Subject: Folding quadcopter for inspection and rescue crews

Hello,

I buy for a group of grid operators and fire and rescue services. We are preparing a framework tender for an enterprise quadcopter, about 400 a year. Crews will use it to inspect power lines and search for people, often in rain.

It should measure 900 mm diagonally between rotors, as our landing pads and training are set up for that class. It carries 2.1 kg of equipment up to 250 mm tall, on four M3 threads in a 30 mm square, with 24 V at 1 A and a data link. We need 0.9 hours of hover in still air without payload. Ready to fly with its battery, but without payload, it may weigh 10 kg at most.

Folded, with its legs on, it must fit a vehicle locker 600 mm wide, 500 mm deep and 480 mm high. One person unfolds it and changes the battery without tools. Broken propellers and legs must be replaceable on site with hand tools. Propellers are what we break most, so they must be of your own make and not depend on another supplier.

It must withstand splashing to IPX4, and 3 g on the payload and on landing, fully loaded. It has to hold its heading beside steel towers, where a compass can't be trusted. The pilot needs a forward camera that looks 30 degrees up and down.

This is a premium product: reliability counts for more than the last saving, but tenders are still compared on price. The builder is a precision metal and plastics shop. It can't lay up or press carbon fibre, though it may buy plain stock, and it works to about 4.5 mm as its thickest moulded wall.

Regards,
Purchasing, joint aviation group

---

**What the flight time demands**

Hover decides the size of nearly everything. I take 8.4 kg as the design mass, so 10.5 kg with payload. A sum over the pieces comes nearer 8.9 kg, an estimate until one is weighed, so I use 8.9 kg for endurance.

With rotors 668 mm apart across and 603 mm along, the diagonal is 900 mm. Propellers of 558 mm leave 45 mm between front and rear tips. Each rotor then lifts 21.8 N on 0.245 m², which takes 132 W in ideal flow, or 527 W for four. With losses and electronics I estimate 880 W.

Propellers of 457 mm would raise the ideal power by 22 %, or 117 W. The same battery would then be down to its landing reserve in less than 48 minutes, not 54. Six rotors on this diagonal stand only 450 mm apart, so they would have less total disc area and two more motors to carry.

**Battery**

0.9 h at 880 W is 792 Wh. Cells of 17 Ah would give 806 Wh and leave next to nothing for a landing. So twelve pouch cells of 3.95 V and 21 Ah in series give 995 Wh. At 285 g each they hold 291 Wh/kg, which calls for a high-energy type that still gives 95 A. They lie in two stacks of six, 137 x 175 x 60 mm, in a closed case 205 x 144 x 78 mm, not counting its handle and latch tooth.

The pack slides in from behind. Loading from above would mean passing the upper frame plate, the radio and the control module. The door's button frees the door, which hangs down. A finger through the pack's handle then lifts a spring leaf off its tooth, and the pack comes out onto the hand.

**Where the payload hangs**

The floor of the battery bay is 241 mm above the ground, too low for a 250 mm payload. So the payload hangs under the nose, where the plate is 311 mm up. It sits 86 mm ahead of the rotors' centre and the cells 62 mm behind it, so their moments largely cancel.

The plate is 3 mm aluminium with four clinch nuts. Aluminium spacers carry its screws' force to the frame, so none of it squeezes the plastic.

**Rotors below, antennas above**

The motors hang under the arm tips, which leaves the tops of the pods free for antennas. The two satellite antennas stand on the front pods, 668 mm apart, and give heading without a compass. Across the 166 mm body their baseline would be a quarter of that. The rear masts hold the radio antennas.

Each rotor is rolled 3 degrees about its arm, in the sense that helps its own reaction torque. At 26 N this adds 26 x sin 3° x 0.447 m = 0.6 N m for turning the aircraft.

**Motors**

A bought 62 x 10 mm stator with 130 rpm/V gives 0.073 N m/A: 1 N m at 14 A steady, 4 N m at 55 A. Loaded hover needs at most 0.8 N m, by estimate. Full thrust of 65 N needs about 1.1 kW a rotor. Four at once take 4.5 kW, or 95 A, which the pack gives for only a few seconds.

Two 698 bearings carry the shaft. The propeller's thrust pushes the bell against their inner rings, so the shaft's retaining screw doesn't carry it.

**Propeller blades without carbon**

Carbon would be stiffer and thinner, but the shop can't press it. The blades are moulded in PA6 with 30 % glass, with a trailing edge of 0.6 mm. I expect that blunt edge to cost about 3 % of shaft power.

At 6,160 rpm, the motor's no-load speed at 47.4 V, a 31 g blade pulls 0.031 x 645² x 0.109 m = 1.4 kN. So the root is 22 mm wide and up to 8.2 mm thick, with a boss round its 8.1 mm hole. Three flutes from below core out the thick root. A spot beside the hole still exceeds the shop's 4.5 mm.

Four screws, reached through the hub's plate, release the whole propeller.

**Arms that fold without play**

Open, the pods span 738 mm, so the arms must fold. Plug-in arms would need power, data and antenna connectors at every joint. A hinge lets the leads run through unbroken, in one braid.

The front arms fold back by 125 degrees and the rear ones forward by 120. At 125 the rear arm's axis would pass 50 mm from the front pod's centre, and its sleeve would strike the pod.

A hinge pin alone would rattle, so a sleeve with an M30 x 1.5 thread draws the two halves' faces together. A spring catch ratchets in 24 teeth inside its mouth, and a fingertip releases it. At full thrust the joint's face sees 65 N x 234 mm = 15.2 N m. Keeping that face shut by preload alone takes about 3 kN, more than a hand gives. The sleeve's thread and its close bore over the flange must carry the rest.

The arm is a bought carbon tube of 25 x 23 mm, at 33 MPa beside the hinge. The 22 x 17 mm aluminium stub sees 65 N x 307 mm = 20 N m at its root block, or 30 MPa.

**A metal frame inside a plastic shell**

If the shell held the arms, each root would put those 20 N m into plastic. Instead, milled blocks clamp the stubs between two 1.5 mm plates of 6061, laser-cut. The plates also take the heat of the radio and the tracking computer, 6 W each, so no fan is fitted. How warm the modules get on a hot day has still to be worked out.

The shell is moulded PC-ABS, 2 mm thick, with brass sleeves under its screws. A tongue along the seam squeezes a sponge strip by 30 %. The vents have water-repellent mesh.

**Legs and landing**

3 g at 10.5 kg puts 155 N on each skid. At the socket's mouth the 25 mm leg tube sees 155 N x 90 mm = 14 N m, or 32 MPa. A 4 mm strap of 7075 ties the two sockets together under the pack, and four posts take the load to the frame. One wing screw releases each leg.

**Making 400 a year**

Moulds pay for the shell, blades, caps and tees, whose shapes would take long to machine. Hinges, pods and motor parts are turned or milled. Gaskets are die-cut foam. Carbon tubes, cells, stators and electronic modules are bought.

The frame is built first, then the arms, with their leads pulled through. The lower body and cover close round it, and pack, door, legs and propellers come last.

**Check against the brief**

- Wheelbase: met, 900 mm.
- Payload: 2.1 kg met by estimate, with 260 N of thrust for a few seconds against 108 N of weight at the heavier estimate. Steadily, loaded hover takes at most 0.8 of the motors' 1 N m. Height met, with 311 mm free. Thread pattern met. 24 V at 1 A and data come from a sealed socket under the chin.
- Hover: to be tested, since the 880 W is an estimate. 0.9 h takes 792 of the pack's 995 Wh. The other 203 Wh, or 20 %, are the reserve, and the control module has still to be set to start the landing once only that is left.
- Mass: met, 8.4 kg by design and about 8.9 kg by the estimate, against 10 kg allowed.
- Locker: to be tested with the propellers on. With the rear blades laid back past the front rotors, it is about 630 mm wide, which is too much. Laid forward, they make it about 560 x 490 x 425 mm, with only 10 mm of depth to spare.
- Unfolding and battery without tools: met for the battery, by a button and a spring leaf. The sleeves turn by hand too, but the share of the 15.2 N m that their thread and bore must carry has to be worked out and tested first.
- Propellers and legs on site: met, by four socket screws and one wing screw. Propellers of our own make: open until the blade's root keeps to the shop's wall.
- IPX4: to be tested. The door's seal stops for 55 mm under the cover's overhang, between two gutters.
- 3 g on payload and landing: to be tested. The leg's 32 MPa leaves out the wing screw's holes, just above the socket's mouth, which must be worked into the sum before release. At 8.9 kg the landing load rises by about 5 %.
- Heading beside towers: to be tested.
- Camera: met, 34 degrees each way where 30 are asked.
- Shop limits: no carbon is laid up. The 4.5 mm wall is missed at the blade's root. Before release it must be cored further beside the hole, which may weaken the hole's edge, so the blade's tests have to be done on that root. How near the hole this coring may run has still to be worked out against the blade's pull, and the model doesn't have it yet.
- Price: not costed.

Weak spots: the blade's hole edge is its most stressed place and wants a spin and fatigue test, up to the higher speed that a freshly charged pack gives. The hinge needs a stiffness test with hand-tight sleeves. Motor leads are soldered, so a motor is a workshop job. The pack is welded shut and is changed whole. Cells this dense may swell more and age sooner, so they need a cycle test in the pack's foam, with peaks of 95 A.

design.py (build123d, millimetres) builds the pieces and their assembly, and ends with product, the parts list, where each made piece names the folder of its shop programs. Its other words: bodies: what moves as one, the first standing still; joins: how the copies of a body hold; joints: a tree, each at 0 in the pose drawn; stops: copies that meet at the end of a range; cables: drawn only; order: each copy with the way it comes from, and how far; show: about six seconds of the product at work; bends: pressed aside as the other moves; limbs: a latch, tab or flap that bends as part of its piece; yearly: how many are made in a year; spec: the ratings, loads, sizes and flows of such a product; drives: what moves each axis; tools: tool points with their payload; balances: it walks, flies, swims or balances. Part 1 of 4:

FILE: design.py
import math
from functools import cache

from build123d import *


# ---- Layout. The nose points to -y; heights in the body and on the arms count from the arms' axes.
arm_z = 346
rotor_x, rotor_y = 334, 301.5
arm_angle = 35  # from the cross axis
rotor_tilt = 3
rotor_pose = 92
boss_s = {"front": 304.5, "rear": 282.5}  # from the rotor, along the arm, to the shell's face
hinge_s = {"front": 288, "rear": 227}  # to the inner end of the hinge

# ---- Shell
wall, draft, tail_draft = 2, 1, 0.6
nose_y, nose_w, cheek_y, side_w = -147, 34, -77, 83
nose_corner = [(nose_w - 2.4, nose_y), (nose_w + 1.4, nose_y + 2)]
shoulder_y, taper_y, tail_y, tail_w = 90, 148, 164, 77.4
shoulder = (98.5, 103.8)
deck_z, ledge_z, boss_z, spine_z, hump_z, dome_z = 42, 36, 22, 47, 54, 76
chin_z, floor_z, bay_y = -29, -105, -42
boss_w, edge = 24, 1.2
spine_plan = [(38.7, -33), (29, 187), (16, 199)]
ledge_plan = [(120, -100), (120, 118), (84, 90.5), (52, 53), (58, -18)]
ledge_steps = [(ledge_z, 0), (ledge_z + 3, 1.2), (ledge_z + 3, 2.8), (deck_z + wall + 1, 5.8)]  # height and spread of its terraced border
deck_pad = [(49, 72), (80, 102), (56, 158), (40, 158)]
hump_y, vent_pitch, dimples = 85, 7.5, [(39, 87), (-39, 87)]
flute_ys = (32, 46, 60)
plug_y, plug_hole = 50.5, 14
tongue_w, tongue_top, tongue_play = 0.9, 1.5, 0.1  # the seam's tongue runs all round, inside the cover's skirt
seam_strip_w, seam_strip_t, seam_squeeze = 1.5, 2, 0.6  # it presses a sponge strip in the cover's rebate by 30 %
gutter_x, gutter_y, gutter_z = (31, 73.2), (162, 163.7, 165.6, 166.6), (37.3, 38.4, 39.3)  # leads rain from the door's gap past the pack
limiter_d = 4.5  # brass sleeves take the screws' clamping force off the plastic
strobe_y, strobe_d, strobe_flange = 118, 16, 21
cover_screws = [(s * 76.5, y) for y in (-62.5, -3, 78) for s in (1, -1)]
payload_screws = [(s * 22, y) for y in (-108, -64) for s in (1, -1)]
payload_spacer_d = 6  # metal spacers join the payload's plate to the frame
dome_screws = [(s * 44.5, y) for y in (-107, -67) for s in (1, -1)]
dome_plan = [(30.1, -144.5), (33.9, -142.5), (78.5, -78.8), (38.7, -33.4)]
dome_seat, gasket_t = deck_z + 1, 1.5  # the foam is squeezed by a third
payload_y, grommet_y, grommet_hole = -86, -126, 10
payload_socket, payload_thread = (-50, -64), 12  # M12 x 1
vent_y, vent_l = -3, 36
window_w, window_h, window_corner = 24, 21, 7
window_gap_w, nose_gasket_w = 0.75, 1.5  # behind the surround's flange the window is wider, for a foam gasket
notch_plan, notch_depth = [(36, -108), (36, -56), (20, -73), (22, -94)], 3.5
cheek_plan, cheek_channel, cheek_run = [(34, -116), (42, -104), (42, -62), (34, -52)], [(47, -103), (47, -64), (40, -71), (40, -96)], 0.55
relief_l, relief_h, sunk = 47, 8.5, 0.8  # a sunk panel over each leg's socket
bay_vents = [(s * 60, z) for s in (1, -1) for z in (-96, -91)]

# ---- Battery door, latch and pack
door_rows = [(tail_y - 0.3, tail_w), (175.5, 73.4), (207, 51)]  # y, half width
door_gap, door_seal_t, door_seal_end = 1, 1.5, 27.5  # the latch squeezes a sponge strip on the door's rim by a third; it ends under the spine
door_top, door_draft = deck_z - 0.3, 0.5
panel_z, panel_w, panel_h, panel_proud, panel_notch = -24.5, 39, 48, 5, 2.5
door_hinge_x, door_pin = 58, (tail_y, floor_z - 4.4)
door_swing, latch_press = 192, 5  # the open door hangs by its weight, short of meeting the floor of the body
leaf_t, leaf_hole_x, leaf_hole_y = 1.2, 7, 9.5
latch_screws, latch_root, button_y, barb_y = [(6, 134), (-6, 134)], 139, 157, 172
latch_y, latch_z, latch_l, latch_t, barb_d, button_seal_t = 153.5, 37.7, 47, 1.8, 7, 2
barb_hole_d, barb_hole_y = barb_d + 0.6, barb_y + 0.25  # its play lies aft of the barb, so that the door's seal stays squeezed
pack_w, pack_y, pack_l, pack_h, pack_wall = 144, -33, 205, 78, 1.6
tie_t = 4  # the leg strap, which lies under the pack
pack_z = floor_z + wall + tie_t + 0.2
pack_rim = pack_z + pack_h - pack_wall
cell_l, cell_w, cell_t, cell_y = 175, 68, 10, 62
stack_x, cell_top = cell_w / 2 + 0.5, pack_z + pack_wall + 6 * cell_t
cushion_t, cushion_gap, press_plate_t, press_rib_x = 6, 4.5, 1, 68.8  # the lid's ribs press a plate on foam, which leaves the cells room to swell
end_pad_w, end_pad_h, end_pad_t, end_gap = 10, 50, 3, 2  # foam between each stack's ends and the tub's stops
director_w, director_h = 0.6, 0.4  # the ridge that starts the lid's ultrasonic weld
pack_vent, pack_vent_d = (53, 157), 14  # under a membrane that breathes, and bursts if a cell gasses
grip_w, grip_h, bar_w, cheek_w = 68, 20, 11, 12  # the handle is a closed box on two deep cheeks: 5 MPa with the pack held level
handle_l, pad_t, glide_x, glide_t = 32, 5, 33, 2.5  # the handle squeezes the door's pad by 30 %
blade_z, plug_w, plug_l, plug_flange, guide_x, guide_d = -25, 42, 14, 1.2, 17, 3  # the pack's connector and its guide pins
runner_xs, ramp_y, stop_x, nose_chamfer = (30, 58), (153, 163), 40, 4
hook_t, hook_w, hook_root, hook_y, hook_tab, hook_angle, hook_lift = 0.5, 20, 133, 174, 14, 25, 6  # the pack's own latch
hook_screws, tooth_y, tooth_w, tooth_h = [(6, 138), (-6, 138)], 168, 12, 4.6

# ---- Frame
plate_t, frame_end, block_h, block_w, block_l, block_gap = 1.5, 142, 32, 42, 30, 2.5
shell_screw, pinch_screw, plate_screw = (4, 17.5), (14.5, 16), (25, 16)  # from the block's face, and across
stub_d, stub_bore, stub_in_block, stub_in_hinge = 22, 17, 26, 22
arm_cores = [(3, -3, 2.6), (-3, -3, 2.6), (-3, 3, 2.5), (3, 3, 1.8)]  # y, z and diameter of plus, minus, signal lead and coax in an arm
coil_x, coil_l, coil_r, coil_turns = 84, 86, 8.5, 3  # their slack for the fold, heat-set so that it draws them back
braid_d = 11  # the sleeve that they share across the joint
block_thread, pinch_seat, pinch_thread = 7.5, 9, 6
post_screws = cover_screws[2:]  # four posts tie the leg strap to the frame's spacers
board_y, board_w, board_l, board_t, board_gap = 14, 112, 100, 1.6, 5
board_holes = [(sx * 51, sy * 45) for sx in (1, -1) for sy in (1, -1)]
battery_pads = [(7, -43), (-7, -43)]
arm_plugs = [(34, -board_l / 2), (-34, -board_l / 2), (34, board_l / 2), (-34, board_l / 2)]  # XT60
arm_can_plugs = [(x / abs(x) * 50, y / abs(y) * 28) for x, y in arm_plugs]  # JST GH
pack_can_plug, control_plug, payload_outlet, outlets = (0, -33), (50, 0), (-50, 0), [(10, 46), (-10, 46)]
socket_screws = [(12, -44), (-12, -44)]
bracket_screws = [(9, -100), (-9, -100)]
modules = {  # y, width, length, height
    "Control module": (18, 50, 70, 18), "Radio": (104, 56, 44, 14),
    "Satellite receiver": (-86, 34, 34, 10), "Tracking computer": (108, 52, 52, 14)}

# ---- Nose camera and payload plate
camera_y, camera_z, camera_range = -136, 4.8, 68
cradle_w, cradle_wall, cup_depth, cup_wall = 13.5, 3, 19, 1.5
cup_screws, cup_lead, cup_lead_hole, camera_lead_d = [(9, -3), (-9, -3)], (-14, 9), 5, 1.6
# The camera's lead lies in a slack loop behind and beside the cradle, which takes up the tilt: points and headings
camera_loop = [((-4, 14, -3.5), (-7, 2, -5)), ((-13, 11.5, -4.5), (-7, -6, 5)), ((-15.5, 9.5, 5), (2, 4, 9))]
surround_holes, cradle_holes = [(1, 7), (-1, 7)], [(1, 4.1), (-1, 4.1)]  # side, diameter
cup_face, cradle_back = nose_y - camera_y - 0.1, 8
bracket_t, bracket_w, bracket_foot, bracket_up, bracket_y = 1.5, 28, 13, 20, camera_y + cup_depth + 6
payload_z, payload_t, ear_y, ear_l, ear_angle = chin_z - 5.5, 3, -146, 11, 25
ear_hole, payload_windows = (31.5, -6.5), [(payload_y, 20), (grommet_y, 16)]
ranger_screws = [(14, -141.5), (-14, -141.5)]
expansion_holes = [(sx * 15, payload_y + sy * 15) for sx in (1, -1) for sy in (1, -1)]  # M3 clinch nuts on a 30 square
clinch_hole = 4.2

# ---- Folding joint; x counts outward from its inner end, the pin lies toward +y
barrel_d, lug_y, rib_end, lug_x, lug_end = 27, 26, 22, 24.5, 39
pin_x, pin_y, pin_d, pin_key, pin_socket = 31.5, 19.5, 5, 2.5, 2
lug_sunk, lug_corner = 0.6, 5
knuckle_r, window_l, window_gap, shim_t = 6, 18.5, 20.6, 0.5
# The knuckle stands on a phenolic bush. Two disc springs lie on it, and go into the fork free, with 0.3 to spare. The pin's screw then draws
# its shoulder down on them until its head seats: 500 N, which hold a folded arm by about 1 N m
ear_bore, spring_free, spring_h, spring_shim, spring_play = 7, 0.95, 0.7, 0.3, 0.3
thrust_t, thrust_l = spring_shim + 2 * spring_free + spring_play, 3  # the bush's flange and spigot
knuckle_h = window_gap - 2 * thrust_t
tongue_h, tongue_in, tongue_out = 13, 8, 12.4
lock_d, lock_pitch, mouth_d = 30, 1.5, 30.4  # M30 x 1.5 on the fixed half
lock_turns = 7  # the sleeve leaves its thread after five, and then clears the joint
relief_x, relief_d, land_x, joint_x, tube_x, spigot_end = 43.5, 25, 46.5, 54, 68.5, 96
flange_d, cone_x, bell_mouth = 28, 64, 1.2  # the sleeve's collar draws this flange home by its cone
fold_angle = 125
sleeve_x, sleeve_l, sleeve_d, sleeve_flutes, flute_r, ring_flutes = 44, 34, 35, 8, 19.4, 20
collar_bore, seal_x, seal_w, seal_groove = 25.4, 75, 2, 27.5  # an O-ring 25 x 1.5 brakes the sleeve on the tube
stub_screws, tube_pin_x = (5.5, 17.5), 73.5
catch_t, catch_w, catch_nib, catch_root, catch_crown, catch_tip = 0.4, 7, 1.6, 22, 42, 4.7
catch_bend, catch_dip, catch_press = 10.5, 35, 4.5  # degrees
teeth, tooth_depth, tooth_r, tooth_fillet, tooth_ramp = 24, 1.7, 16.2, 0.75, 38  # the ratchet inside the sleeve's mouth
tube_d, tube_bore = 25, 23

# ---- Pod; x points outward along the arm, z along the rotor
pod_d, pod_top, pod_bottom, pod_floor, pod_wall = 70, 14, -19.5, -16.5, 1.8
neck_w, neck_x, neck_bottom = 34, -51, -15
collar_d, collar_x, tube_end, rivet_x, neck_blend = 28, -76, -50, -63, 1.5
tube_seat = tube_d + 0.15  # a tube of 25 +-0.1 slides in after anodising, and the slit closes by 0.8 at most
ear_w, ear_z, slit_w, pod_pinch = 8, -21.5, 1.2, [(-71.5, -17.3), (-64, -17.3)]
neck_way_x = -45
lamp_x, lamp_w, lamp_z, lamp_pad = 34.2, 10.4, -12, 8.6
cap_t, cap_gap, cap_boss = 2, 0.7, 1.3  # the gap squeezes 1 of foam by 30 %
cap_top, cap_pad = pod_top + cap_gap + cap_t, 3.8
rib_count, rib_pitch, rib_r = 7, 4.5, 24.5
cap_screws = [(-47, 13), (-47, -13), (23.5, 21), (23.5, -21)]
esc_d, esc_flat, esc_gap, thermal_t = 64, -22, 3.5, 4
esc_cuts = [(180, -esc_flat), (0, 29), (42, 28.2), (-42, 28.2)]  # flats for the motor's leads, the lamp and the cap's posts
esc_screws = [(25, 0), (-16.5, 22), (-16.5, -22)]
phase_x, phase_hole, phase_d = -25, 9, 3
phase_pads = [(-17.5, y) for y in (-12, 0, 12)]
power_plug, can_plug, lamp_plug = (-6.5, -25.5), (22.3, -9.5), (24.3, 6.8)
mast_thread, foot_tip = 12, -11.5  # M12 x 1
# A hexagon keys the foot in the cap, and the nut and its lock washer tighten on the hexagon's end, not on the plastic
key_round, key_flats, key_l, lock_washer_t = 17, 15, cap_t + cap_boss, 1
gland_d, gland_depth = 21.2, 1.15  # for an O-ring 17 x 1.5 under the foot
mast_d, mast_top, mast_bevel = {"front": 25, "rear": 17}, {"front": 73.5, "rear": 79}, {"front": 1.8, "rear": 1.2}
foot_d, foot_h, flute_end = {"front": 26, "rear": 23}, {"front": 17, "rear": 8}, 1.2

# ---- Motor 6210: 24 slots, 28 poles
motor_d, pilot_d = 68, 23
motor_screws = [(16, 0), (0, 16), (-16, 0), (0, -16)]  # M3 on a 32 circle
stator_d, stator_h, stator_bore, stator_top = 62, 10, 26, -26.5
slots, poles, air_gap, magnet_t, yoke_bore = 24, 28, 0.3, 1.5, 65.6
ring_top, yoke_top, yoke_bottom, bell_bottom, bell_face = -21.5, -24.5, -39, -44, -46
shaft_d, bearing_d, bearing_w, bearing_zs = 8, 19, 6, (-26.5, -37)  # 698 bearings
spacer_bore, spacer_l = 8.1, bearing_zs[0] - bearing_zs[1] - bearing_w
base_teeth, bell_slots, bell_windows, base_web, base_hole = 36, 12, 6, 1.5, 11
vent_w, vent_r = 3, 28.5  # the base's air slots reach in over the windings
bell_bore, bell_hub, shaft_head, bell_web, bell_seat = 63.6, 26, 11, -42, -39.5

# ---- Propeller, 22 inch
hub_circle, hub_t, hub_l, hub_w, hub_r, hub_floor, pivot_x, bush_d = 18, 6, 21, 22, 10, 3, 22, 8
# A filled-nylon root is wider and deeper than a carbon one, against pull and bending, and has a boss round its hole
root_t, neck_t, root_r, rim_t, eye_d, eye_h = 7.6, 8.2, 11, 4.4, 17, 8
neck_rise = 1  # the neck lifts the aerofoil above the eye, so that the blade's pull bends the eye against the thrust
corings = [(6, 30), (0, 31), (-6, 30)]  # flutes that core the root out from below: place across the blade, radius at which each begins
coring_r, coring_draft, coring_depth, blade_wall = 0.7, 2, 4.2, 4.5
strap_t, blade_fold, bush_pilot, key_hole = 2.5, 92, 0.5, 6
bush_bore, wave_gap = 4.1, 0.7  # a wave washer sets the blade's friction
bush_l = eye_h + 2 * shim_t + wave_gap
hub_h = hub_t + bush_l
blade_level = bell_face - hub_t - shim_t - eye_h / 2
nose_share = 0.03  # of the chord, for the round nose
tail_t = 0.6  # the thinnest trailing edge that filled nylon fills
blade_rows = [  # radius, leading edge, trailing edge, height of the leading edge, angle, thickness, share of the root's square section that is left
    (31, root_r, -root_r, 0, 0, root_t, 1), (37, 10.8, -10.8, 0.4, 3, neck_t, 0.85), (45, 11, -12.2, 1.9, 11, neck_t, 0.45),
    (57, 12.5, -17.5, 3.6, 18, 6.4, 0.1), (75, 14.3, -24.5, 4.3, 19.5, 4.5, 0), (105, 15, -25.5, 4, 16, 3.7, 0),
    (140, 14.8, -23, 3.3, 12.5, 3.2, 0), (175, 14, -19.8, 2.5, 10, 2.8, 0), (210, 13, -16.6, 1.7, 8.5, 2.4, 0),
    (240, 11.7, -14.2, 1.1, 7.5, 2, 0), (260, 10.3, -12.8, 0.7, 7, 1.8, 0), (272, 7, -12.8, 0.5, 6.5, 1.5, 0),
    (279, -2, -15, 0.3, 6, 1.3, 0)]

# ---- Landing gear; z runs up the leg from the floor of the body
leg_y, leg_angle, skid_x, skid_z = 28.5, 25.5, 173.5, 14.5
leg_d, leg_bore, skid_d, skid_bore, skid_l = 25, 23, 20, 18, 344
cap_bore = skid_d - 1.2  # the skid's caps are stretched on
leg_l = (arm_z + floor_z - skid_z) / math.cos(math.radians(leg_angle))
leg_x = skid_x - leg_l * math.sin(math.radians(leg_angle))
socket_d, socket_w, socket_l, socket_under, socket_seat, socket_mouth = 30, 32, 48, -13, -8, -42
flat_w, nut_x, knob_z, knob_d, knob_l, plug_head = 11, -15.5, -33, 5, 35, 12
key_d, key_z, socket_way, leg_play, knob_hole, nut_hole, knob_turns, strap_w = 4, -16, 20, 0.15, 5.3, 7, 45, 60  # a tube of 25 +-0.1 slides in after anodising
socket_holes, socket_thread = [(sx * 9, sy * 18.5) for sx in (1, -1) for sy in (1, -1)], 7
tee_wall, tee_l, tee_h, tee_seat, tee_gap = 2.2, 38, 36, 11, 0.5
tee_screws = {"leg": (0, 28, 15.2), "skid": (0, 0, 12.7), "ear": (18.5, 27, 3.5)}  # y, z, height of the boss

PITCH = {2: 0.4, 2.5: 0.45, 3: 0.5, 4: 0.7, 5: 0.8}
UP, DOWN = (Align.CENTER, Align.CENTER, Align.MIN), (Align.CENTER, Align.CENTER, Align.MAX)
CUT = Mode.SUBTRACT
ALONG_Y = Plane((0, 0, 0), x_dir=(-1, 0, 0), z_dir=(0, 1, 0))  # a sketch on it has x across and y up


# ---- Modelling helpers
def tan(degrees):
    return math.tan(math.radians(degrees))


def polar(r, degrees):
    return r * math.cos(math.radians(degrees)), r * math.sin(math.radians(degrees))


def circle_of(d, count=4, first=45):
    return [polar(d / 2, first + k * 360 / count) for k in range(count)]


def both_sides(half):
    """A whole outline, anticlockwise, from its +x half."""
    return [*half, *[(-x, y) for x, y in reversed(half)]]


def flipped(outline):
    return [(-x, y) for x, y in reversed(outline)]


def oblong(w, l, x=0, y=0):
    return both_sides([(w / 2, -l / 2), (w / 2, l / 2)]) if not (x or y) else [(x + a, y + b) for a, b in oblong(w, l)]


def octagon(w, h, cut_w, cut_h=None, y=0):
    cut_h = cut_h or cut_w
    return both_sides([(w - cut_w, y - h), (w, y - h + cut_h), (w, y + h - cut_h), (w - cut_w, y + h)])


def inset(outline, by):
    """The outline with its edges moved inward; by is one size, or one for the edge after each corner."""
    by = by if isinstance(by, list) else [by] * len(outline)
    lines = []
    for (ax, ay), (bx, by_), step in zip(outline, outline[1:] + outline[:1], by):
        length = math.hypot(bx - ax, by_ - ay)
        nx, ny = (ay - by_) / length, (bx - ax) / length
        lines.append((nx, ny, nx * ax + ny * ay + step))
    return [((c * e - b * f) / (a * e - b * d), (a * f - c * d) / (a * e - b * d))
            for (a, b, c), (d, e, f) in zip(lines[-1:] + lines[:-1], lines)]


def panel(outline):
    return Face(Wire.make_polygon(outline))


def facets(rings, mode=Mode.ADD):
    """A loft with flat faces through rings of corners."""
    sides = [panel([a, b, d, c]) for low, high in zip(rings, rings[1:])
             for a, b, c, d in zip(low, low[1:] + low[:1], high, high[1:] + high[:1])]
    add(Solid(Shell([panel(rings[0]), *sides, panel(rings[-1])])).fix(), mode=mode)


def tiers(outline, levels, plane=Plane.XY, mode=Mode.ADD):
    """A faceted block: the outline at each (height, inset)."""
    facets([[plane.from_local_coords((x, y, z)) for x, y in inset(outline, by)] for z, by in levels], mode)


def prism(outline, z0, z1, plane=Plane.XY, mode=Mode.ADD):
    extrude(plane.offset(z0) * panel(outline), z1 - z0, dir=plane.z_dir, mode=mode)


def turned(profile, axis=Axis.Z, mode=Mode.ADD):
    """Revolves a profile of (diameter, place along the axis)."""
    side = Vector(1, 0, 0) if axis.direction.X == 0 else Vector(0, 1, 0)
    revolve(panel([axis.position + axis.direction * z + side * (d / 2) for d, z in profile]), axis, mode=mode)


def at(points, z):
    return Locations(*[(x, y, z) for x, y in points])


def facing(point, way):
    return Locations(Plane(point, z_dir=way).location)


def drill(d, depth):
    Cylinder(d / 2, depth, align=DOWN, mode=CUT)


def tap(d, depth):
    """A blind thread with its pilot hole."""
    core, deep = d - PITCH[d], depth + 3 * PITCH[d]
    drill(d, depth)
    drill(core, deep)
    with Locations((0, 0, -deep)):
        Cone(0, core / 2, core / 2 / tan(70), align=DOWN, mode=CUT)


def peg(d, z0, z1, mode=Mode.ADD, slope=0.6):
    """A moulded boss or cored hole, d across at z0 and widening toward z1."""
    wide = d / 2 + abs(z1 - z0) * tan(slope)
    with Locations((0, 0, min(z0, z1))):
        Cone(*((d / 2, wide) if z1 > z0 else (wide, d / 2)), abs(z1 - z0), align=UP, mode=mode)


def on_arm(end, s, across):
    """The point in plan that lies s inboard of a left rotor, and across toward the body's middle."""
    c, n = polar(1, arm_angle)
    return rotor_x - s * c + across * n, (rotor_y - s * n - across * c) * (1 if end == "rear" else -1)


def arm_plane(end, side):
    """The frame of an arm in the body: origin on the rotor, x outward along the arm."""
    y = 1 if end == "rear" else -1
    c, n = polar(1, arm_angle)
    return Plane((side * rotor_x, y * rotor_y, 0), x_dir=(side * c, y * n, 0), z_dir=(0, 0, 1))


def block_points(spot):
    """A screw's place in all four root blocks, on both sides of the stub."""
    return [(side * x, y) for end in boss_s for side in (1, -1)
            for x, y in (on_arm(end, boss_s[end] + block_gap + spot[0], k * spot[1]) for k in (1, -1))]


def module_screws(name):
    y, w, l, _ = modules[name]
    return [(k * (w / 2 - 4), y + k * (l / 2 - 4)) for k in (1, -1)]


def floor_screws():
    return [(side * (leg_x + x), leg_y + y) for side in (1, -1) for x, y in socket_holes]


def leaf_screws(way):
    return [(side * door_hinge_x + k * leaf_hole_x, tail_y + way * leaf_hole_y) for side in (1, -1) for k in (1, -1)]


# ---- Shell
def shell_tier(half, z, less):
    """A tier of the shell from the seam to z, with draft and a bevelled edge; less is the wall, and opens the tail."""
    outline, way = both_sides(half), math.copysign(1, z)
    tail = [a[1] == b[1] == tail_y for a, b in zip(outline, outline[1:] + outline[:1])]
    high, bevel = abs(z) - less, 0.3 if less else edge
    steps = lambda h, more: [(-3 if less else h * tan(tail_draft)) if t else less + h * tan(draft) + more for t in tail]
    tiers(outline, [(way * h, steps(h, more)) for h, more in ((0, 0), (high - bevel, 0), (high, bevel))])


def arm_bosses(way, less):
    """The four bosses round the root blocks, and the borders of the front pair."""
    front, rear = boss_s["front"], boss_s["rear"]
    plans = [([on_arm("front", front, -boss_w), on_arm("front", front, boss_w),
               on_arm("front", front + 40, boss_w + 4), on_arm("front", front + 40, -boss_w - 4)], boss_z),
             ([(side_w, shoulder_y), on_arm("rear", rear, boss_w), on_arm("rear", rear, -boss_w),
               on_arm("rear", rear + 40, -boss_w)], boss_z)]
    if not less:
        plans.append(([on_arm("front", front + 28.6, -31), on_arm("front", front + 28.6, 31),
                       on_arm("front", front + 36, 31), on_arm("front", front + 36, -31)], boss_z + 4))
    for outline, z in plans:
        high, bevel = z - less, 0.3 if less else edge
        levels = [(way * h, less + h * tan(draft) + more) for h, more in ((0, 0), (high - bevel, 0), (high, bevel))]
        tiers(outline, levels)
        tiers(flipped(outline), levels)


@cache
def cover_form(less=0):
    """The top cover as one solid; with less = wall, the room inside it."""
    slant = less * 0.42
    with BuildPart() as form:
        shell_tier([*nose_corner, (side_w, cheek_y), (side_w, shoulder_y), shoulder, (tail_w, tail_y)], deck_z, less)
        for outline in (ledge_plan, flipped(ledge_plan)):
            tiers(outline, [(z - less, -spread - 0.75 * less) for z, spread in ledge_steps], mode=CUT)
        arm_bosses(1, less)
        spine = both_sides(spine_plan)
        slopes = lambda side: [side] * 5 + [less + 0.02 * side]
        tiers(spine, [(deck_z - 1.5 * less, slopes(less * 1.4)), (deck_z + 0.8, slopes(less * 1.4 + 0.02)),
                      (spine_z - less, slopes(4.5 + slant))])
        hump = both_sides([(34, spine_plan[0][1]), (28.8, hump_y)])
        tiers(hump, [(spine_z - less, [slant, slant, slant, less + 0.09]), (hump_z - less, [7.5 + slant, 6 + slant, 7.5 + slant, less + 0.2])])
    return form.part


@cache
def hull_form(less=0):
    """The lower body as one solid; with less = wall, the room inside it."""
    rear = [(side_w, taper_y), (tail_w, tail_y)]
    with BuildPart() as form:
        shell_tier([*nose_corner, (side_w, cheek_y), *rear], chin_z, less)
        shell_tier([(side_w, bay_y), *rear], floor_z, less)
        # the slope from the chin to the bay
        side = lambda z: less - z * tan(draft)
        top, low = chin_z + edge + less, chin_z - 9 + less * 0.4
        tiers(both_sides([(side_w, bay_y), (side_w, 0)]), [(top, [side(top), 0, side(top), -10 + less * 0.4]), (low, [side(low), 0, side(low), side(low)])])
        # the cable channel down the front of the bay
        tiers(oblong(14, 14, y=bay_y + 3), [(chin_z + less, less), (floor_z + less, less + 75 * tan(draft))])
        arm_bosses(-1, less)
    return form.part


@cache
def seam_openings():
    """What passes through the seam: stubs, nose surround, power button and side plug."""
    with BuildPart() as openings:
        for end in boss_s:
            for side in (1, -1):
                with Locations(arm_plane(end, side).location * Pos(-boss_s[end] + 2, 0, 0) * Rot(0, 90, 0)):
                    Cylinder(stub_d / 2 + 0.25, 6, align=DOWN)
        window = inset(octagon(window_w, window_h, window_corner, y=camera_z), -window_gap_w)[:4]
        prism(both_sides([*window[:2], (window[1][0] + 0.25, 0), *window[2:]]), nose_y - 1, nose_y + 4, ALONG_Y)
        for side in (1, -1):
            with facing((side * (side_w + 1), plug_y, 0), (side, 0, 0)):
                Cylinder(plug_hole / 2, 4, align=DOWN)
    return openings.part


@cache
def screw_wells(upper):
    """The counterbores for the shell's screws."""
    seat = block_h / 2 + plate_t + 2
    with BuildPart() as wells:
        with Locations(*block_points(shell_screw), *cover_screws * upper):
            peg(6.2, seat, deck_z + 0.5) if upper else peg(6.2, -seat, chin_z - 1)
    return wells.part


def seam_band(inner, outer):
    """A band along the seam, between two distances from the inside of the wall."""
    edges = cover_form(wall).faces().sort_by(Axis.Z)[0].outer_wire().order_edges()
    room = [tuple(e @ 0)[:2] for e in reversed(edges) if e.length > 1]
    with BuildSketch() as band:
        Polygon(*inset(room, -outer), align=None)
        Polygon(*inset(room, -inner), align=None, mode=CUT)
        with Locations((0, tail_y - 0.1)):
            Rectangle(4 * side_w, 20, align=(Align.CENTER, Align.MIN), mode=CUT)
    return band.sketch


@cache
def seam_rebate():
    with BuildPart() as rebate:
        extrude(seam_band(-seam_strip_w, tongue_w + tongue_play), tongue_top + seam_strip_t - seam_squeeze, dir=(0, 0, 1))
        prism(oblong(2 * (tail_w - wall + tongue_w + tongue_play), 1, y=tail_y), 0, tongue_top + seam_strip_t - seam_squeeze)
    return rebate.part


def make_top_cover():
    plate_top = block_h / 2 + plate_t
    with BuildPart() as cover:
        add(cover_form())
        add(cover_form(wall), mode=CUT)
        for outline in (deck_pad, flipped(deck_pad)):
            tiers(outline, [(deck_z, 0), (deck_z + 1.2, 2)])
        # screw wells, standing on the upper frame plate
        for x, y in cover_screws:
            with Locations((x, y)):
                peg(9.4, plate_top, (deck_z if y < -50 else ledge_z) - 1)
        with Locations(*block_points(shell_screw)):
            peg(9, plate_top, boss_z - 1.4)
        add(screw_wells(True), mode=CUT)
        with at(cover_screws + block_points(shell_screw), plate_top + 2):
            drill(limiter_d, 2)
        add(seam_openings(), mode=CUT)
        add(seam_rebate(), mode=CUT)
        # a gutter under the door's gap on each side of the spine, dammed at its inner end
        (x0, x1), (y0, y1, y2, y3), (z0, z1, z2) = gutter_x, gutter_y, gutter_z
        for side in (1, -1):
            prism([(y0, deck_z - wall), (y0, z0), (y3, z0), (y3, z2), (y1, z2), (y1, deck_z - wall)], side * x0, side * x1, Plane.YZ)
            prism([(y1, z1), (y2, z1), (y2, z2), (y1, z2)], side * (x0 + 1), side * x1, Plane.YZ, CUT)
        with Locations(*dimples):
            peg(1.6, deck_z - 0.9, deck_z, CUT, slope=3)
        # three flutes on each side
        for side in (1, -1):
            for y in flute_ys:
                flute = [(y - 1.2, 16), (y + 1.2, 16), (y + 2.5, 18), (y + 2.9, ledge_z + 1), (y - 2.9, ledge_z + 1), (y - 2.5, 18)]
                lean = Plane((side * (side_w - 0.8), 0, 0), x_dir=(0, 1, 0), z_dir=(1, 0, side * tan(draft)))
                prism(flute, 0, side * 3, lean, CUT)
        # vents and grooves of the hump
        with BuildSketch(Plane.XY.offset(hump_z)):
            with Locations((0, 20)):
                RectangleRounded(31, 100, 5)
                RectangleRounded(28.6, 97.6, 3.8, mode=CUT)
                with GridLocations(vent_pitch, 0, 3, 1):
                    SlotOverall(88, 4, rotation=90)
        extrude(amount=-0.7, mode=CUT)
        with BuildSketch(Plane.XY.offset(hump_z)):
            with Locations((0, vent_y)), GridLocations(vent_pitch, 0, 3, 1):
                SlotOverall(vent_l, 3, rotation=90)
        extrude(amount=-wall - 0.5, mode=CUT)
        for side in (1, -1):
            tiers(oblong(18.4, 3.8, side * 10, hump_y - 3.4), [(spine_z - wall, 0), (hump_z + 1, -0.2)], mode=CUT)
        # strobe, latch button and its border
        with Locations((0, strobe_y, spine_z)):
            drill(strobe_d + 0.1, wall + 0.5)
        prism(oblong(21, 7.8, y=button_y + 0.4), spine_z - wall - 0.5, spine_z, mode=CUT)  # the button leans aft as it is pressed
        with BuildSketch(Plane.XY.offset(spine_z)):
            with Locations((0, button_y)):
                Rectangle(35, 17)
                Rectangle(33, 15, mode=CUT)
        extrude(amount=-0.4, mode=CUT)
        with Locations(*latch_screws):
            peg(5, latch_z + latch_t, spine_z - 1)
            peg(1.7, spine_z - wall + 0.4, latch_z + latch_t, CUT)
        with at(dome_screws, deck_z):
            drill(3.3, wall)
        with Locations((0, -82, deck_z)):  # for the dome's leads
            drill(16, wall)
    return cover.part


def make_lower_body():
    plate_under, inside = -block_h / 2 - plate_t, floor_z + wall
    with BuildPart() as hull:
        add(hull_form())
        add(hull_form(wall), mode=CUT)
        with Locations(*block_points(shell_screw)):
            peg(9, plate_under, -boss_z + 1.4)
        add(screw_wells(False), mode=CUT)
        with at(block_points(shell_screw), plate_under):
            drill(limiter_d, 2)
        # collars round the payload's spacers; they stop short of its plate, and carry none of its screws' force
        with Locations(*payload_screws):
            peg(payload_spacer_d + 3, payload_z + payload_t + 0.3, chin_z + 1)
        with at(payload_screws, chin_z + wall):
            drill(payload_spacer_d, 2 * wall + 1)
        with Locations((0, grommet_y, chin_z + wall)):
            drill(grommet_hole, wall)
        with at([payload_socket], chin_z + wall):
            drill(payload_thread + 0.2, wall)
        # for the pack: runners that rise from the floor at the mouth, side rails, and two ribs that stop it
        for side in (1, -1):
            for x in runner_xs:
                for y0, y1 in ((-30, leg_y - strap_w / 2 - 2), (leg_y + strap_w / 2 + 2, ramp_y[1])):
                    outline, ramp = oblong(1.4, y1 - y0, side * x, (y0 + y1) / 2), max(y1 - ramp_y[0], 0.06)
                    tiers(outline, [(inside, 0), (pack_z, [0.06, ramp, 0.06, 0.06])])
            for y0, y1 in ((-34, post_screws[0][1] - 6), (post_screws[-1][1] + 6, 140)):
                tiers(oblong(1.5, y1 - y0, side * (pack_w / 2 - 0.2), (y0 + y1) / 2), [(inside, 0), (pack_z + 5, 0.14)])
            y0, y1 = bay_y + 3, pack_y + (pack_rim - inside) * tan(draft)
            tiers(oblong(1.5, y1 - y0, side * stop_x, (y0 + y1) / 2), [(inside, 0), (inside + 25, [0.22, 25 * tan(draft), 0.22, 0])])
        with at(floor_screws() + post_screws, inside):
            drill(limiter_d, wall)
        with Locations(*leaf_screws(-1)):  # for the hinges' inserts
            peg(7.6, floor_z + 4.4, inside - 0.5)
        with at(leaf_screws(-1), floor_z + 4.4):
            drill(4, 4.4)
        extrude(seam_band(0, tongue_w), tongue_top, dir=(0, 0, 1))
        add(seam_openings(), mode=CUT)
        for x, z in bay_vents:
            prism(oblong(8, 2, x, z), bay_y - 1, bay_y + 5, ALONG_Y, CUT)
        for side in (1, -1):
            x = side_w + (floor_z + relief_h) * tan(draft) - sunk + 2
            tiers(oblong(4, relief_l, side * x, leg_y), [(floor_z + relief_h, 0), (floor_z, -relief_h * tan(draft))], mode=CUT)
        tiers(oblong(4.5, 4, y=bay_y - 5), [(chin_z - 11, 0), (floor_z, [-0.7, -1.1, -0.7, 0])], mode=CUT)  # the groove down the cable channel
    return hull.part


@cache
def dome_form(less=0):
    """The raised front cover: low wings, a tower and two cheeks."""
    with BuildPart() as form:
        wings, rise = both_sides(dome_plan), hump_z - dome_seat
        square = lambda run: [less * math.hypot(1, r) for r in run]
        run = [0.79, 0.7, 1.2, 0.03, 1.2, 0.7, 0.79, 0.7]
        tiers(wings, [(dome_seat, square(run)), (hump_z - less, [o + r * (rise - less) for o, r in zip(square(run), run)])])
        brow, front, diagonal = inset(wings, [r * rise for r in run])[:3]
        corner = (36, front[1] + (36 - front[0]) * (diagonal[1] - front[1]) / (diagonal[0] - front[0]))
        tower = both_sides([brow, front, corner, (36, -48), (25, -35)])
        run = [0.79, 0.7, 0.36, 0.5, 0.5, 0.5, 0.36, 0.7, 0.79, 0.7]
        levels = [(z, [o + r * (z - hump_z) for o, r in zip(square(run), run)]) for z in (hump_z - less, dome_z - less)]
        tiers(tower, [(dome_seat, [by - 0.2 for by in levels[0][1]]), *levels])
        sill = dome_z - notch_depth - less
        tiers(both_sides(cheek_plan), [(z, less * 1.14 + cheek_run * (z - hump_z)) for z in (hump_z - less, sill)])
        # a channel runs up each cheek into a notch in the crown
        for hand, run in ((list, [0, 0.39, cheek_run, 0.39]), (flipped, [cheek_run, 0.39, 0, 0.39])):
            tiers(hand(notch_plan), [(sill, 1 - less * 0.8), (dome_z + 1, -0.3 - less * 1.3)], mode=CUT)
            tiers(hand(cheek_channel), [(z, [-less * math.hypot(1, r) - r * (z - hump_z) for r in run]) for z in (hump_z - less, sill)], mode=CUT)
        # the sunk panel in the brow runs out at its foot
        brow = Plane((0, dome_plan[0][1] + 0.7 * 6, dome_seat + 6), x_dir=(1, 0, 0), z_dir=(0, -1, 0.8))
        tiers(both_sides([(16.5, -1), (9, 25)]), [(-less, -less * 0.25), (3, -less * 2.25 - 6)], brow, CUT)
    return form.part


def make_dome():
    with BuildPart() as dome:
        add(dome_form())
        add(dome_form(wall), mode=CUT)
        # the pad on the crown
        tiers(octagon(9, 24.5, 3, y=-83), [(dome_z, 0), (dome_z + 1.5, 1.2)])
        prism(oblong(1.2, 26, y=-80), dome_z + 1, dome_z + 2, mode=CUT)
        with Locations(*dome_screws):
            peg(6, deck_z, hump_z - 1)
            peg(2.3, deck_z + 9, deck_z, CUT)
    return dome.part


def make_dome_gasket():
    with BuildPart() as gasket:
        prism(both_sides(dome_plan), 0, gasket_t)
        prism(inset(both_sides(dome_plan), 4), 0, gasket_t, mode=CUT)
    return gasket.part


def door_outline(y, w, less):
    rise = (y - door_rows[0][0]) * tan(door_draft) + less
    top, low = door_top - rise, floor_z + rise
    return both_sides([(w + low * tan(draft), low), (w, 0), (w - top * tan(draft), top)])


@cache
def door_form(less=0):
    back = door_rows[-1][0] - less
    rows = door_rows if not less else [(y + dy, w - dw) for (y, w), (dy, dw) in zip(door_rows, ((0, 2.1), (-0.9, 1.8), (-less, 1)))]
    with BuildPart() as form:
        facets([[(x, y, z) for x, z in door_outline(y, w, less)] for y, w in rows])
        if not less:
            ends = form.faces().sort_by(Axis.Z)
            chamfer([e for face in (ends[0], ends[-1]) for e in face.edges() if e.center().Y > rows[0][0] + 1], edge * 0.8)
        frame = octagon(panel_w, panel_h, 15, 19, panel_z)
        # the frame is notched in the middle of each side
        w, h, n = panel_w, panel_h, panel_notch
        quarter = [(12, h - n), (12 + n, h), (w - 15, h), (w, h - 19), (w, 16 + n), (w - n, 16)]
        notched = both_sides([(x, panel_z - y) for x, y in quarter] + [(x, panel_z + y) for x, y in reversed(quarter)])
        tiers(notched, [(back, less * 0.5), (back + panel_proud, less * 0.5 + 4)], ALONG_Y)
        tiers(frame, [(back + panel_proud, 9 - less * 0.5), (back + panel_proud - 2.5, 11.5 - less * 0.5)], ALONG_Y, CUT)
    return form.part


def tail_slab(near, far):
    """The room between two distances aft of the shell's rear rim, which leans with its draft."""
    rim = [(tail_y - abs(z) * tan(tail_draft), z) for z in (floor_z - 30, 0, deck_z + 30)]
    with BuildPart() as slab:
        prism([(y + far, z) for y, z in rim] + [(y + near, z) for y, z in reversed(rim)], -2 * side_w, 2 * side_w, Plane.YZ)
    return slab.part

def make_door(drilled=True):
    back = door_rows[-1][0] + panel_proud
    with BuildPart() as door:
        add(door_form())
        add(door_form(wall), mode=CUT)
        add(tail_slab(-2, door_gap), mode=CUT)
        for k in range(4):
            prism(oblong(40, 1.6, y=panel_z + 21.5 - 17 * k), back - 3.1, back, ALONG_Y, CUT)
        with BuildPart():  # pads for the hinges' inserts
            for x, _ in leaf_screws(1):
                tiers(oblong(7.6, 3.8, x, floor_z + 2.9), [(tail_y + 4.5, 0.4), (back, 0)], ALONG_Y)
            for side in (1, -1):  # hard stops close behind the pack, low down so that they hardly load the latch
                tiers(oblong(1.7, 19, side * runner_xs[0], floor_z + 10), [(pack_y + pack_l - 0.7, 0.35), (back, 0)], ALONG_Y)
            add(door_form(wall), mode=Mode.INTERSECT)
        if drilled:
            with at(leaf_screws(1), floor_z + 5):
                drill(4, 5)
            with Locations((0, barb_hole_y, deck_z)):
                drill(barb_hole_d, 4)
    return door.part


def make_door_pad():
    with BuildPart() as pad:
        with BuildSketch():
            RectangleRounded(44, 24, 3)
        extrude(amount=pad_t)
    return pad.part


@cache
def button_room():
    with BuildPart() as room:
        tiers(oblong(17, 3.2, y=button_y), [(latch_z, 0), (spine_z + 1.4, 0.3)])
    return room.part


def make_door_latch():
    top = latch_z + latch_t
    with BuildPart() as latch:
        with BuildSketch(Plane.XY.offset(latch_z)):
            with Locations((0, latch_y)):
                RectangleRounded(23, latch_l, 3)
        extrude(amount=latch_t)
        tiers(octagon(10.1, 3.1, 1, y=button_y), [(top, 0), (spine_z + 3, 0.2)])
        add(button_room(), mode=CUT)
        for x in (-5, 0, 5):
            prism(oblong(1.2, 7, x, button_y), spine_z + 2.6, spine_z + 3, mode=CUT)
        # the barb; its 29 degree lead-in runs on to the tongue's tip, which dips under the door's lip
        with Locations((0, barb_y, top)):
            Cylinder(barb_d / 2, 2, align=UP)
        tip = latch_y + latch_l / 2
        prism([(tip, latch_z + 0.6), (tip, top + 2.1), (barb_y - 0.9, top + 2.1)], -12, 12, Plane.YZ, CUT)
        with at(latch_screws, top):
            drill(2.5, latch_t)
    return latch.part


def make_button_seal():
    """It is stuck under the cover, and wipes the latch's button, which squeezes its edge by 0.8."""
    with BuildPart() as seal:
        with BuildSketch():
            RectangleRounded(30, 16, 2)
            Polygon(*octagon(9.2, 2.2, 0.7), align=None, mode=CUT)
        extrude(amount=button_seal_t)
    return seal.part


@cache
def strobe_room():
    r = strobe_d / 2 - 1.4
    with BuildPart() as room:
        with BuildSketch(Plane.XZ):
            with BuildLine():
                Polyline((0, r + 0.8), (0, -2.5), (r + 0.1, -2.5), (r, 1.2))
                RadiusArc((r, 1.2), (0, r + 0.8), -(r + 0.05))
            make_face()
        revolve(axis=Axis.Z)
    return room.part


def make_strobe_lens():
    r = strobe_d / 2
    with BuildPart() as lens:
        with BuildSketch(Plane.XZ):
            with BuildLine():
                Polyline((r, 1.2), (strobe_flange / 2, 1.2), (strobe_flange / 2, 0), (r, 0), (r, -2.5), (0, -2.5), (0, r + 0.8))
                RadiusArc((0, r + 0.8), (r, 1.2), r + 0.05)
            make_face()
        revolve(axis=Axis.Z)
        add(strobe_room(), mode=CUT)
    return lens.part


# ---- Battery pack
def pack_plan():
    return octagon(pack_w / 2, pack_l / 2, 5, y=pack_y + pack_l / 2)


def rim_plan():
    """The outline of the rim and the lid, with the handle."""
    front, rear, x = pack_plan()[:4], pack_y + pack_l, grip_w / 2 + cheek_w
    return both_sides([*front, (x, rear), (x, rear + handle_l - 3), (x - 3, rear + handle_l)])


def grip_window():
    return oblong(grip_w, handle_l - bar_w, y=pack_y + pack_l + (handle_l - bar_w) / 2)


@cache
def tub_form(less=0):
    rear, lean = pack_y + pack_l, lambda z: less + (pack_rim - z) * tan(draft)
    with BuildPart() as form:
        tiers(rim_plan(), [(z, lean(z)) for z in (pack_rim, pack_z + less)])
        tiers(grip_window(), [(z, -lean(z)) for z in (pack_rim, pack_z)], mode=CUT)
        # the bar's underside, and the cheeks, which slope from it down to the floor
        low, foot = pack_rim - grip_h + less, rear - lean(pack_z) + 0.6
        tiers(oblong(grip_w, bar_w + 8, y=rear + handle_l - bar_w / 2), [(z, -lean(z)) for z in (low, pack_z)], mode=CUT)
        prism([(foot, pack_z), (rear + handle_l + 1, pack_z), (rear + handle_l + 1, low), (rear + handle_l - 2 - less * 0.6, low), (foot, pack_z + 4 + less * 0.6)], -pack_w, pack_w, Plane.YZ, CUT)
        toe = pack_y + 1.3 + nose_chamfer + less * math.sqrt(2)
        prism([(toe, pack_z), (toe - 10, pack_z + 10), (toe - 10, pack_z)], -pack_w, pack_w, Plane.YZ, CUT)
    return form.part


@cache
def plug_notch():
    with BuildPart() as notch:
        tiers(oblong(plug_w + 0.1, 6, y=pack_y + 1), [(pack_rim, -0.1), (blade_z - 4, 0)])
    return notch.part


def make_pack_tub():
    floor, top = pack_z + pack_wall, cell_top - 4
    lean = (top - floor) * tan(0.5)
    with BuildPart() as tub:
        add(tub_form())
        add(tub_form(pack_wall), mode=CUT)
        with BuildPart():  # each stack of cells stands between two ribs in front and a T behind
            front, back = cell_y - cell_l / 2 - end_gap - lean, cell_y + cell_l / 2 + end_gap + lean
            for x in (stack_x, -stack_x):
                ribs = [oblong(1.1, 6, x + k * 3, front - 3) for k in (1, -1)] + [oblong(end_pad_w, 1.1, x, back + 0.55), oblong(1.1, 19, x, back + 10)]
                for outline in ribs:
                    tiers(outline, [(floor, -lean), (top, 0)])
            add(tub_form(pack_wall), mode=Mode.INTERSECT)
        add(plug_notch(), mode=CUT)
    return tub.part


def rim_ridge(levels):
    """A ridge under the lid, round the outline and round the handle's window; levels are (height, from, to), counted inward from the edge."""
    with BuildPart() as ridge:
        tiers(rim_plan(), [(z, near) for z, near, _ in levels])
        tiers(grip_window(), [(z, -near) for z, near, _ in levels], mode=CUT)
        with BuildPart(mode=CUT):
            tiers(rim_plan(), [(z, far) for z, _, far in levels])
            tiers(grip_window(), [(z, -far) for z, _, far in levels], mode=CUT)
        prism(oblong(plug_w + 6, 8, y=pack_y + 2), pack_rim - 3, pack_rim, mode=CUT)
    return ridge.part


def make_pack_lid():
    middle = pack_wall / 2
    lip = rim_ridge([(z, pack_wall + 0.15, pack_wall + 1.55) for z in (pack_rim, pack_rim - 2)])
    director = rim_ridge([(pack_rim, middle - director_w / 2, middle + director_w / 2), (pack_rim - director_h, middle - 0.05, middle + 0.05)])
    with BuildPart() as lid:
        tiers(rim_plan(), [(pack_rim, 0), (pack_rim + pack_wall, 0.4)])
        tiers(grip_window(), [(pack_rim, 0), (pack_rim + pack_wall, -0.4)], mode=CUT)
        add([lip, director])
        for side in (1, -1):  # the ribs that press the cells' plate stand close to the weld, so that the lid stays flat
            tiers(oblong(1.3, cell_l - 14, side * press_rib_x, cell_y), [(pack_rim, 0), (cell_top + cushion_gap + press_plate_t, 0.1)])
        with at([pack_vent], pack_rim + pack_wall):
            drill(pack_vent_d, pack_wall)
        # the tooth that the pack's latch drops over: a wall, and three ribs that ramp up to it
        top = pack_rim + pack_wall
        tiers(oblong(tooth_w, 1.3, y=tooth_y - 0.65), [(top, 0), (top + tooth_h, 0.05)])
        for x in (-tooth_w / 2 + 0.65, 0, tooth_w / 2 - 0.65):
            tiers(oblong(1.3, 12, x, tooth_y - 6), [(top, 0), (top + tooth_h, [0.05, 0.05, 0.05, 10.75])])
    return lid.part


def hook_plan(tab):
    """x runs aft from the start of the bend, to the end of the tab."""
    root, window = hook_root - hook_y, tooth_y + 0.3 - hook_y
    with BuildSketch() as plan:
        with Locations(((root + tab) / 2, 0)):
            RectangleRounded(tab - root, hook_w, 3)
        with Locations((window - 4.5, 0)):
            RectangleRounded(9, tooth_w + 2, 0.4, mode=CUT)
        with Locations(*[(y - hook_y, x) for x, y in hook_screws]):
            Circle(1.6, mode=CUT)
    return plan.sketch


def make_pack_latch():
    """A spring leaf under the frame. Its window holds the pack's tooth in the leaf's own plane; a finger through the handle lifts its tab."""
    with BuildPart() as leaf:
        extrude(Plane.XZ * bent_strip(hook_y - hook_root, hook_tab + 1, hook_angle, 5 * hook_t, hook_t), hook_w, both=True)
        extrude(hook_plan(polar(hook_tab, hook_angle)[0]), 15, mode=Mode.INTERSECT)
    return leaf.part


def cut_sheet(w, l, t, corner):
    with BuildPart() as sheet:
        with BuildSketch():
            RectangleRounded(w, l, corner)
        extrude(amount=t)
    return sheet.part


def make_pack_pad():
    return cut_sheet(2 * cell_w, cell_l - 4, cushion_t, 5)


def make_press_plate():
    return cut_sheet(2 * press_rib_x + 2, cell_l - 4, press_plate_t, 5)


def make_end_pad():
    return cut_sheet(end_pad_w, end_pad_h, end_pad_t, 1)


# ---- Frame
def frame_plan():
    def corner(end, depth, k):
        return on_arm(end, boss_s[end] + block_gap + depth, k * block_w / 2)
    return both_sides([(34, -114), corner("front", block_l, -1), corner("front", 0, -1), corner("front", 0, 1),
                       corner("front", block_l + 1, 1), (80.2, -74), (80.2, 98), corner("rear", 0, 1), corner("rear", 0, -1),
                       corner("rear", block_l - 8, -1), (40, frame_end)])


def plate_holes(upper):
    common = block_points(shell_screw) + block_points(plate_screw) + cover_screws + payload_screws
    if upper:
        return common + [p for name in list(modules)[:3] for p in module_screws(name)]
    return common + [(x, board_y + y) for x, y in board_holes] + socket_screws + bracket_screws + hook_screws + module_screws("Tracking computer")


def plate_windows(upper):
    """x, y, width, length."""
    if upper:
        return [(0, -40, 100, 32), (50, 22, 34, 74), (-50, 22, 34, 74), (0, 67, 44, 18), (50, 100, 24, 44), (-50, 100, 24, 44)]
    return [(0, -44, 16, 12), (0, payload_y + 8, 24, 24), (0, board_y, 84, 80), (50, -54, 32, 30), (-50, -54, 32, 30), (50, 96, 28, 44), (-50, 96, 28, 44)]


def frame_plate(upper):
    """It also spreads the heat of the modules that are screwed to it, and leads it into the arms."""
    with BuildPart() as plate:
        with BuildSketch() as plan:
            Polygon(*frame_plan(), align=None)
            fillet(plan.vertices(), 2.5)
            for x, y, w, l in plate_windows(upper):
                with Locations((x, y)):
                    RectangleRounded(w, l, 5, mode=CUT)
        extrude(amount=plate_t)
        with at(plate_holes(upper), plate_t):
            drill(3.2, plate_t)
    return plate.part


def make_upper_plate():
    return frame_plate(True)


def make_lower_plate():
    return frame_plate(False)


def block_section():
    with BuildSketch() as section:
        Rectangle(block_w, block_h)
        with Locations((-block_w / 2, 0)):
            RectangleRounded(16, 12, 5.2, mode=CUT)
    return section.sketch


def block_holes():
    return [(-depth, k * across) for depth, across in (shell_screw, plate_screw) for k in (1, -1)]


def make_root_block():
    """The stub enters the face at x = 0; a screw across the slit squeezes it."""
    top = block_h / 2
    with BuildPart() as block:
        extrude(Plane.YZ * block_section(), block_l, dir=(-1, 0, 0))
        turned([(0, 0), (stub_d + 1, 0), (stub_d, -0.5), (stub_d, -stub_in_block), (stub_bore, -stub_in_block), (stub_bore, -block_l), (0, -block_l)], Axis.X, CUT)
        with Locations((-block_l / 2, block_w / 4 + 2, 0)):
            Box(block_l, block_w / 2, slit_w, mode=CUT)
        for way in (1, -1):
            for x, y in block_holes():
                with facing((x, y, way * top), (0, 0, way)):
                    tap(3, block_thread)
        with Locations((-pinch_screw[0], pinch_screw[1], top)):
            drill(6, pinch_seat)
            drill(3.4, top)
            tap(3, top + pinch_thread)
        with Locations((-pinch_screw[0], 0, top)):
            drill(3, 8)
    return block.part


def stub_length(end):
    return boss_s[end] + block_gap + stub_in_block - hinge_s[end] + stub_in_hinge


def stub(end):
    """x counts from the inner end of the hinge."""
    inner = stub_in_hinge - stub_length(end)
    with BuildPart() as tube:
        with BuildSketch(Plane.YZ.offset(inner)):
            Circle(stub_d / 2)
            Circle(stub_bore / 2, mode=CUT)
        extrude(amount=stub_length(end))
        with at([(x, 0) for x in stub_screws], stub_d / 2):
            drill(2.5, 4)
        with Locations((inner + stub_in_block - pinch_screw[0], 0, stub_d / 2)):
            drill(3.1, 4)
    return tube.part


def make_front_stub():
    return stub("front")


def make_rear_stub():
    return stub("rear")


def make_stub_seal():
    """It is stretched over the stub, and pushed against the shell."""
    with BuildPart() as seal:
        with BuildSketch():
            RectangleRounded(30, 33, 11)
            Circle(stub_d / 2 - 0.6, mode=CUT)
        extrude(amount=2)
    return seal.part


def make_centre_board():
    with BuildPart() as board:
        with BuildSketch():
            RectangleRounded(board_w, board_l, 4)
            with Locations(*board_holes):
                Circle(1.6, mode=CUT)
            with Locations(*battery_pads):
                Circle(2.2, mode=CUT)
        extrude(amount=board_t)
    return board.part


def make_leg_strap():
    """Ties the two leg sockets together across the floor of the bay; its four ears stand under the frame's posts."""
    (x, front), (_, rear) = [(x + 2.4, y - leg_y) for x, y in post_screws[::2]]
    with BuildPart() as strap:
        with BuildSketch() as plan:
            Polygon(*both_sides([(x - 16, -strap_w / 2), (x - 10, front - 4), (x, front - 4), (x, rear + 4), (x - 7, rear + 4), (x - 16, strap_w / 2)]), align=None)
            fillet(plan.vertices(), 2)
        extrude(amount=tie_t)
        with at([(x, y - leg_y) for x, y in floor_screws()], tie_t):
            CounterSinkHole(1.7, 3.45, counter_sink_angle=90)
        with at([(x, y - leg_y) for x, y in post_screws], tie_t):
            drill(3.1, tie_t)
    return strap.part


# ---- Nose camera; these pieces have their origin on the tilt axis
def cup_outline():
    return octagon(window_w - 0.2, window_h - 0.2, window_corner)


@cache
def cup_room():
    with BuildPart() as room:
        tiers(cup_outline(), [(cup_face - 1.1, cup_wall), (cup_depth - cup_wall, cup_wall + 0.3)], ALONG_Y)
    return room.part


def make_nose_surround(drilled=True):
    with BuildPart() as cup:
        tiers(cup_outline(), [(cup_face - 1.1, -1.6), (cup_face - 0.7, -2.18), (cup_face, -2.2)], ALONG_Y)
        tiers(cup_outline(), [(cup_face, 0), (cup_depth, 0.3)], ALONG_Y)
        tiers(oblong(13, 4, y=-window_h - 1.5), [(cup_face - 1.1, 0.5), (cup_face, 0)], ALONG_Y)
        add(cup_room(), mode=CUT)
        for x, z in cup_screws:
            with facing((x, 0, z), (0, 1, 0)):
                peg(5, bracket_y - camera_y, cup_depth - 0.5)
                peg(1.7, cup_depth - 0.4, bracket_y - camera_y, CUT)
        with facing((cup_lead[0], cup_depth, cup_lead[1]), (0, 1, 0)):  # for the grommet of the camera's lead
            drill(cup_lead_hole, cup_wall)
        for side, d in surround_holes * drilled:
            with facing((side * window_w, 0, 0), (side, 0, 0)):
                drill(d, 3)
    return cup.part


def make_nose_gasket():
    """It lies round the cup behind its flange, and the two halves of the shell close on it."""
    with BuildPart() as gasket:
        prism(inset(cup_outline(), -nose_gasket_w), 0, wall)
        prism(cup_outline(), 0, wall, mode=CUT)
    return gasket.part


@cache
def cradle_room():
    with BuildPart() as room:
        tiers(octagon(cradle_w - cradle_wall, cradle_w - cradle_wall, 1.5), [(-8, 0.2), (cradle_back, 0)], ALONG_Y)
    return room.part


def make_camera_cradle(drilled=True):
    with BuildPart() as cradle:
        tiers(octagon(cradle_w, cradle_w, 4), [(cradle_back, 0), (-8.8, 0.2), (-10, 1.4)], ALONG_Y)
        with facing((0, 0, 0), (0, 1, 0)):
            peg(20, -12.5, -10)
        add(cradle_room(), mode=CUT)
        with facing((0, 0, 0), (0, 1, 0)):
            peg(17.2, -8, -12.5, CUT)
        for side, d in cradle_holes * drilled:
            with facing((side * cradle_w, 0, 0), (side, 0, 0)):
                drill(d, cradle_wall + 1)
    return cradle.part


def bent_strip(first, second, angle, radius, thick):
    """The side view of a strip: first long up to the bend at the origin, then turned up by angle for second."""
    with BuildSketch() as side:
        with BuildLine():
            inner, outer = [[(x, y + radius + thick) for x, y in (polar(r, angle / 2 - 90), polar(r, angle - 90))] for r in (radius, radius + thick)]
            dx, dy = polar(second, angle)
            Polyline((0, thick), (-first, thick), (-first, 0), (0, 0))
            ThreePointArc((0, 0), *outer)
            Polyline(outer[1], (outer[1][0] + dx, outer[1][1] + dy), (inner[1][0] + dx, inner[1][1] + dy), inner[1])
            ThreePointArc(inner[1], inner[0], (0, thick))
        make_face()
    return side.sketch


def make_camera_bracket():
    """Its foot lies on z = 0; the upright's outer face is y = 0."""
    with BuildPart() as bracket:
        side = Plane((0, 2 * bracket_t, 0), x_dir=(0, -1, 0), z_dir=(-1, 0, 0))
        extrude(side * bent_strip(bracket_foot, bracket_up, 90, bracket_t, bracket_t), bracket_w / 2, both=True)
        with at([(x, y - bracket_y) for x, y in bracket_screws], bracket_t):
            drill(3.4, bracket_t)
        for x, z in cup_screws:
            with facing((x, bracket_t, camera_z + z + block_h / 2), (0, 1, 0)):
                drill(2.6, bracket_t)
    return bracket.part


def payload_plan():
    return [(36, ear_y), (36, -128), (28, -118), (28, -57)]
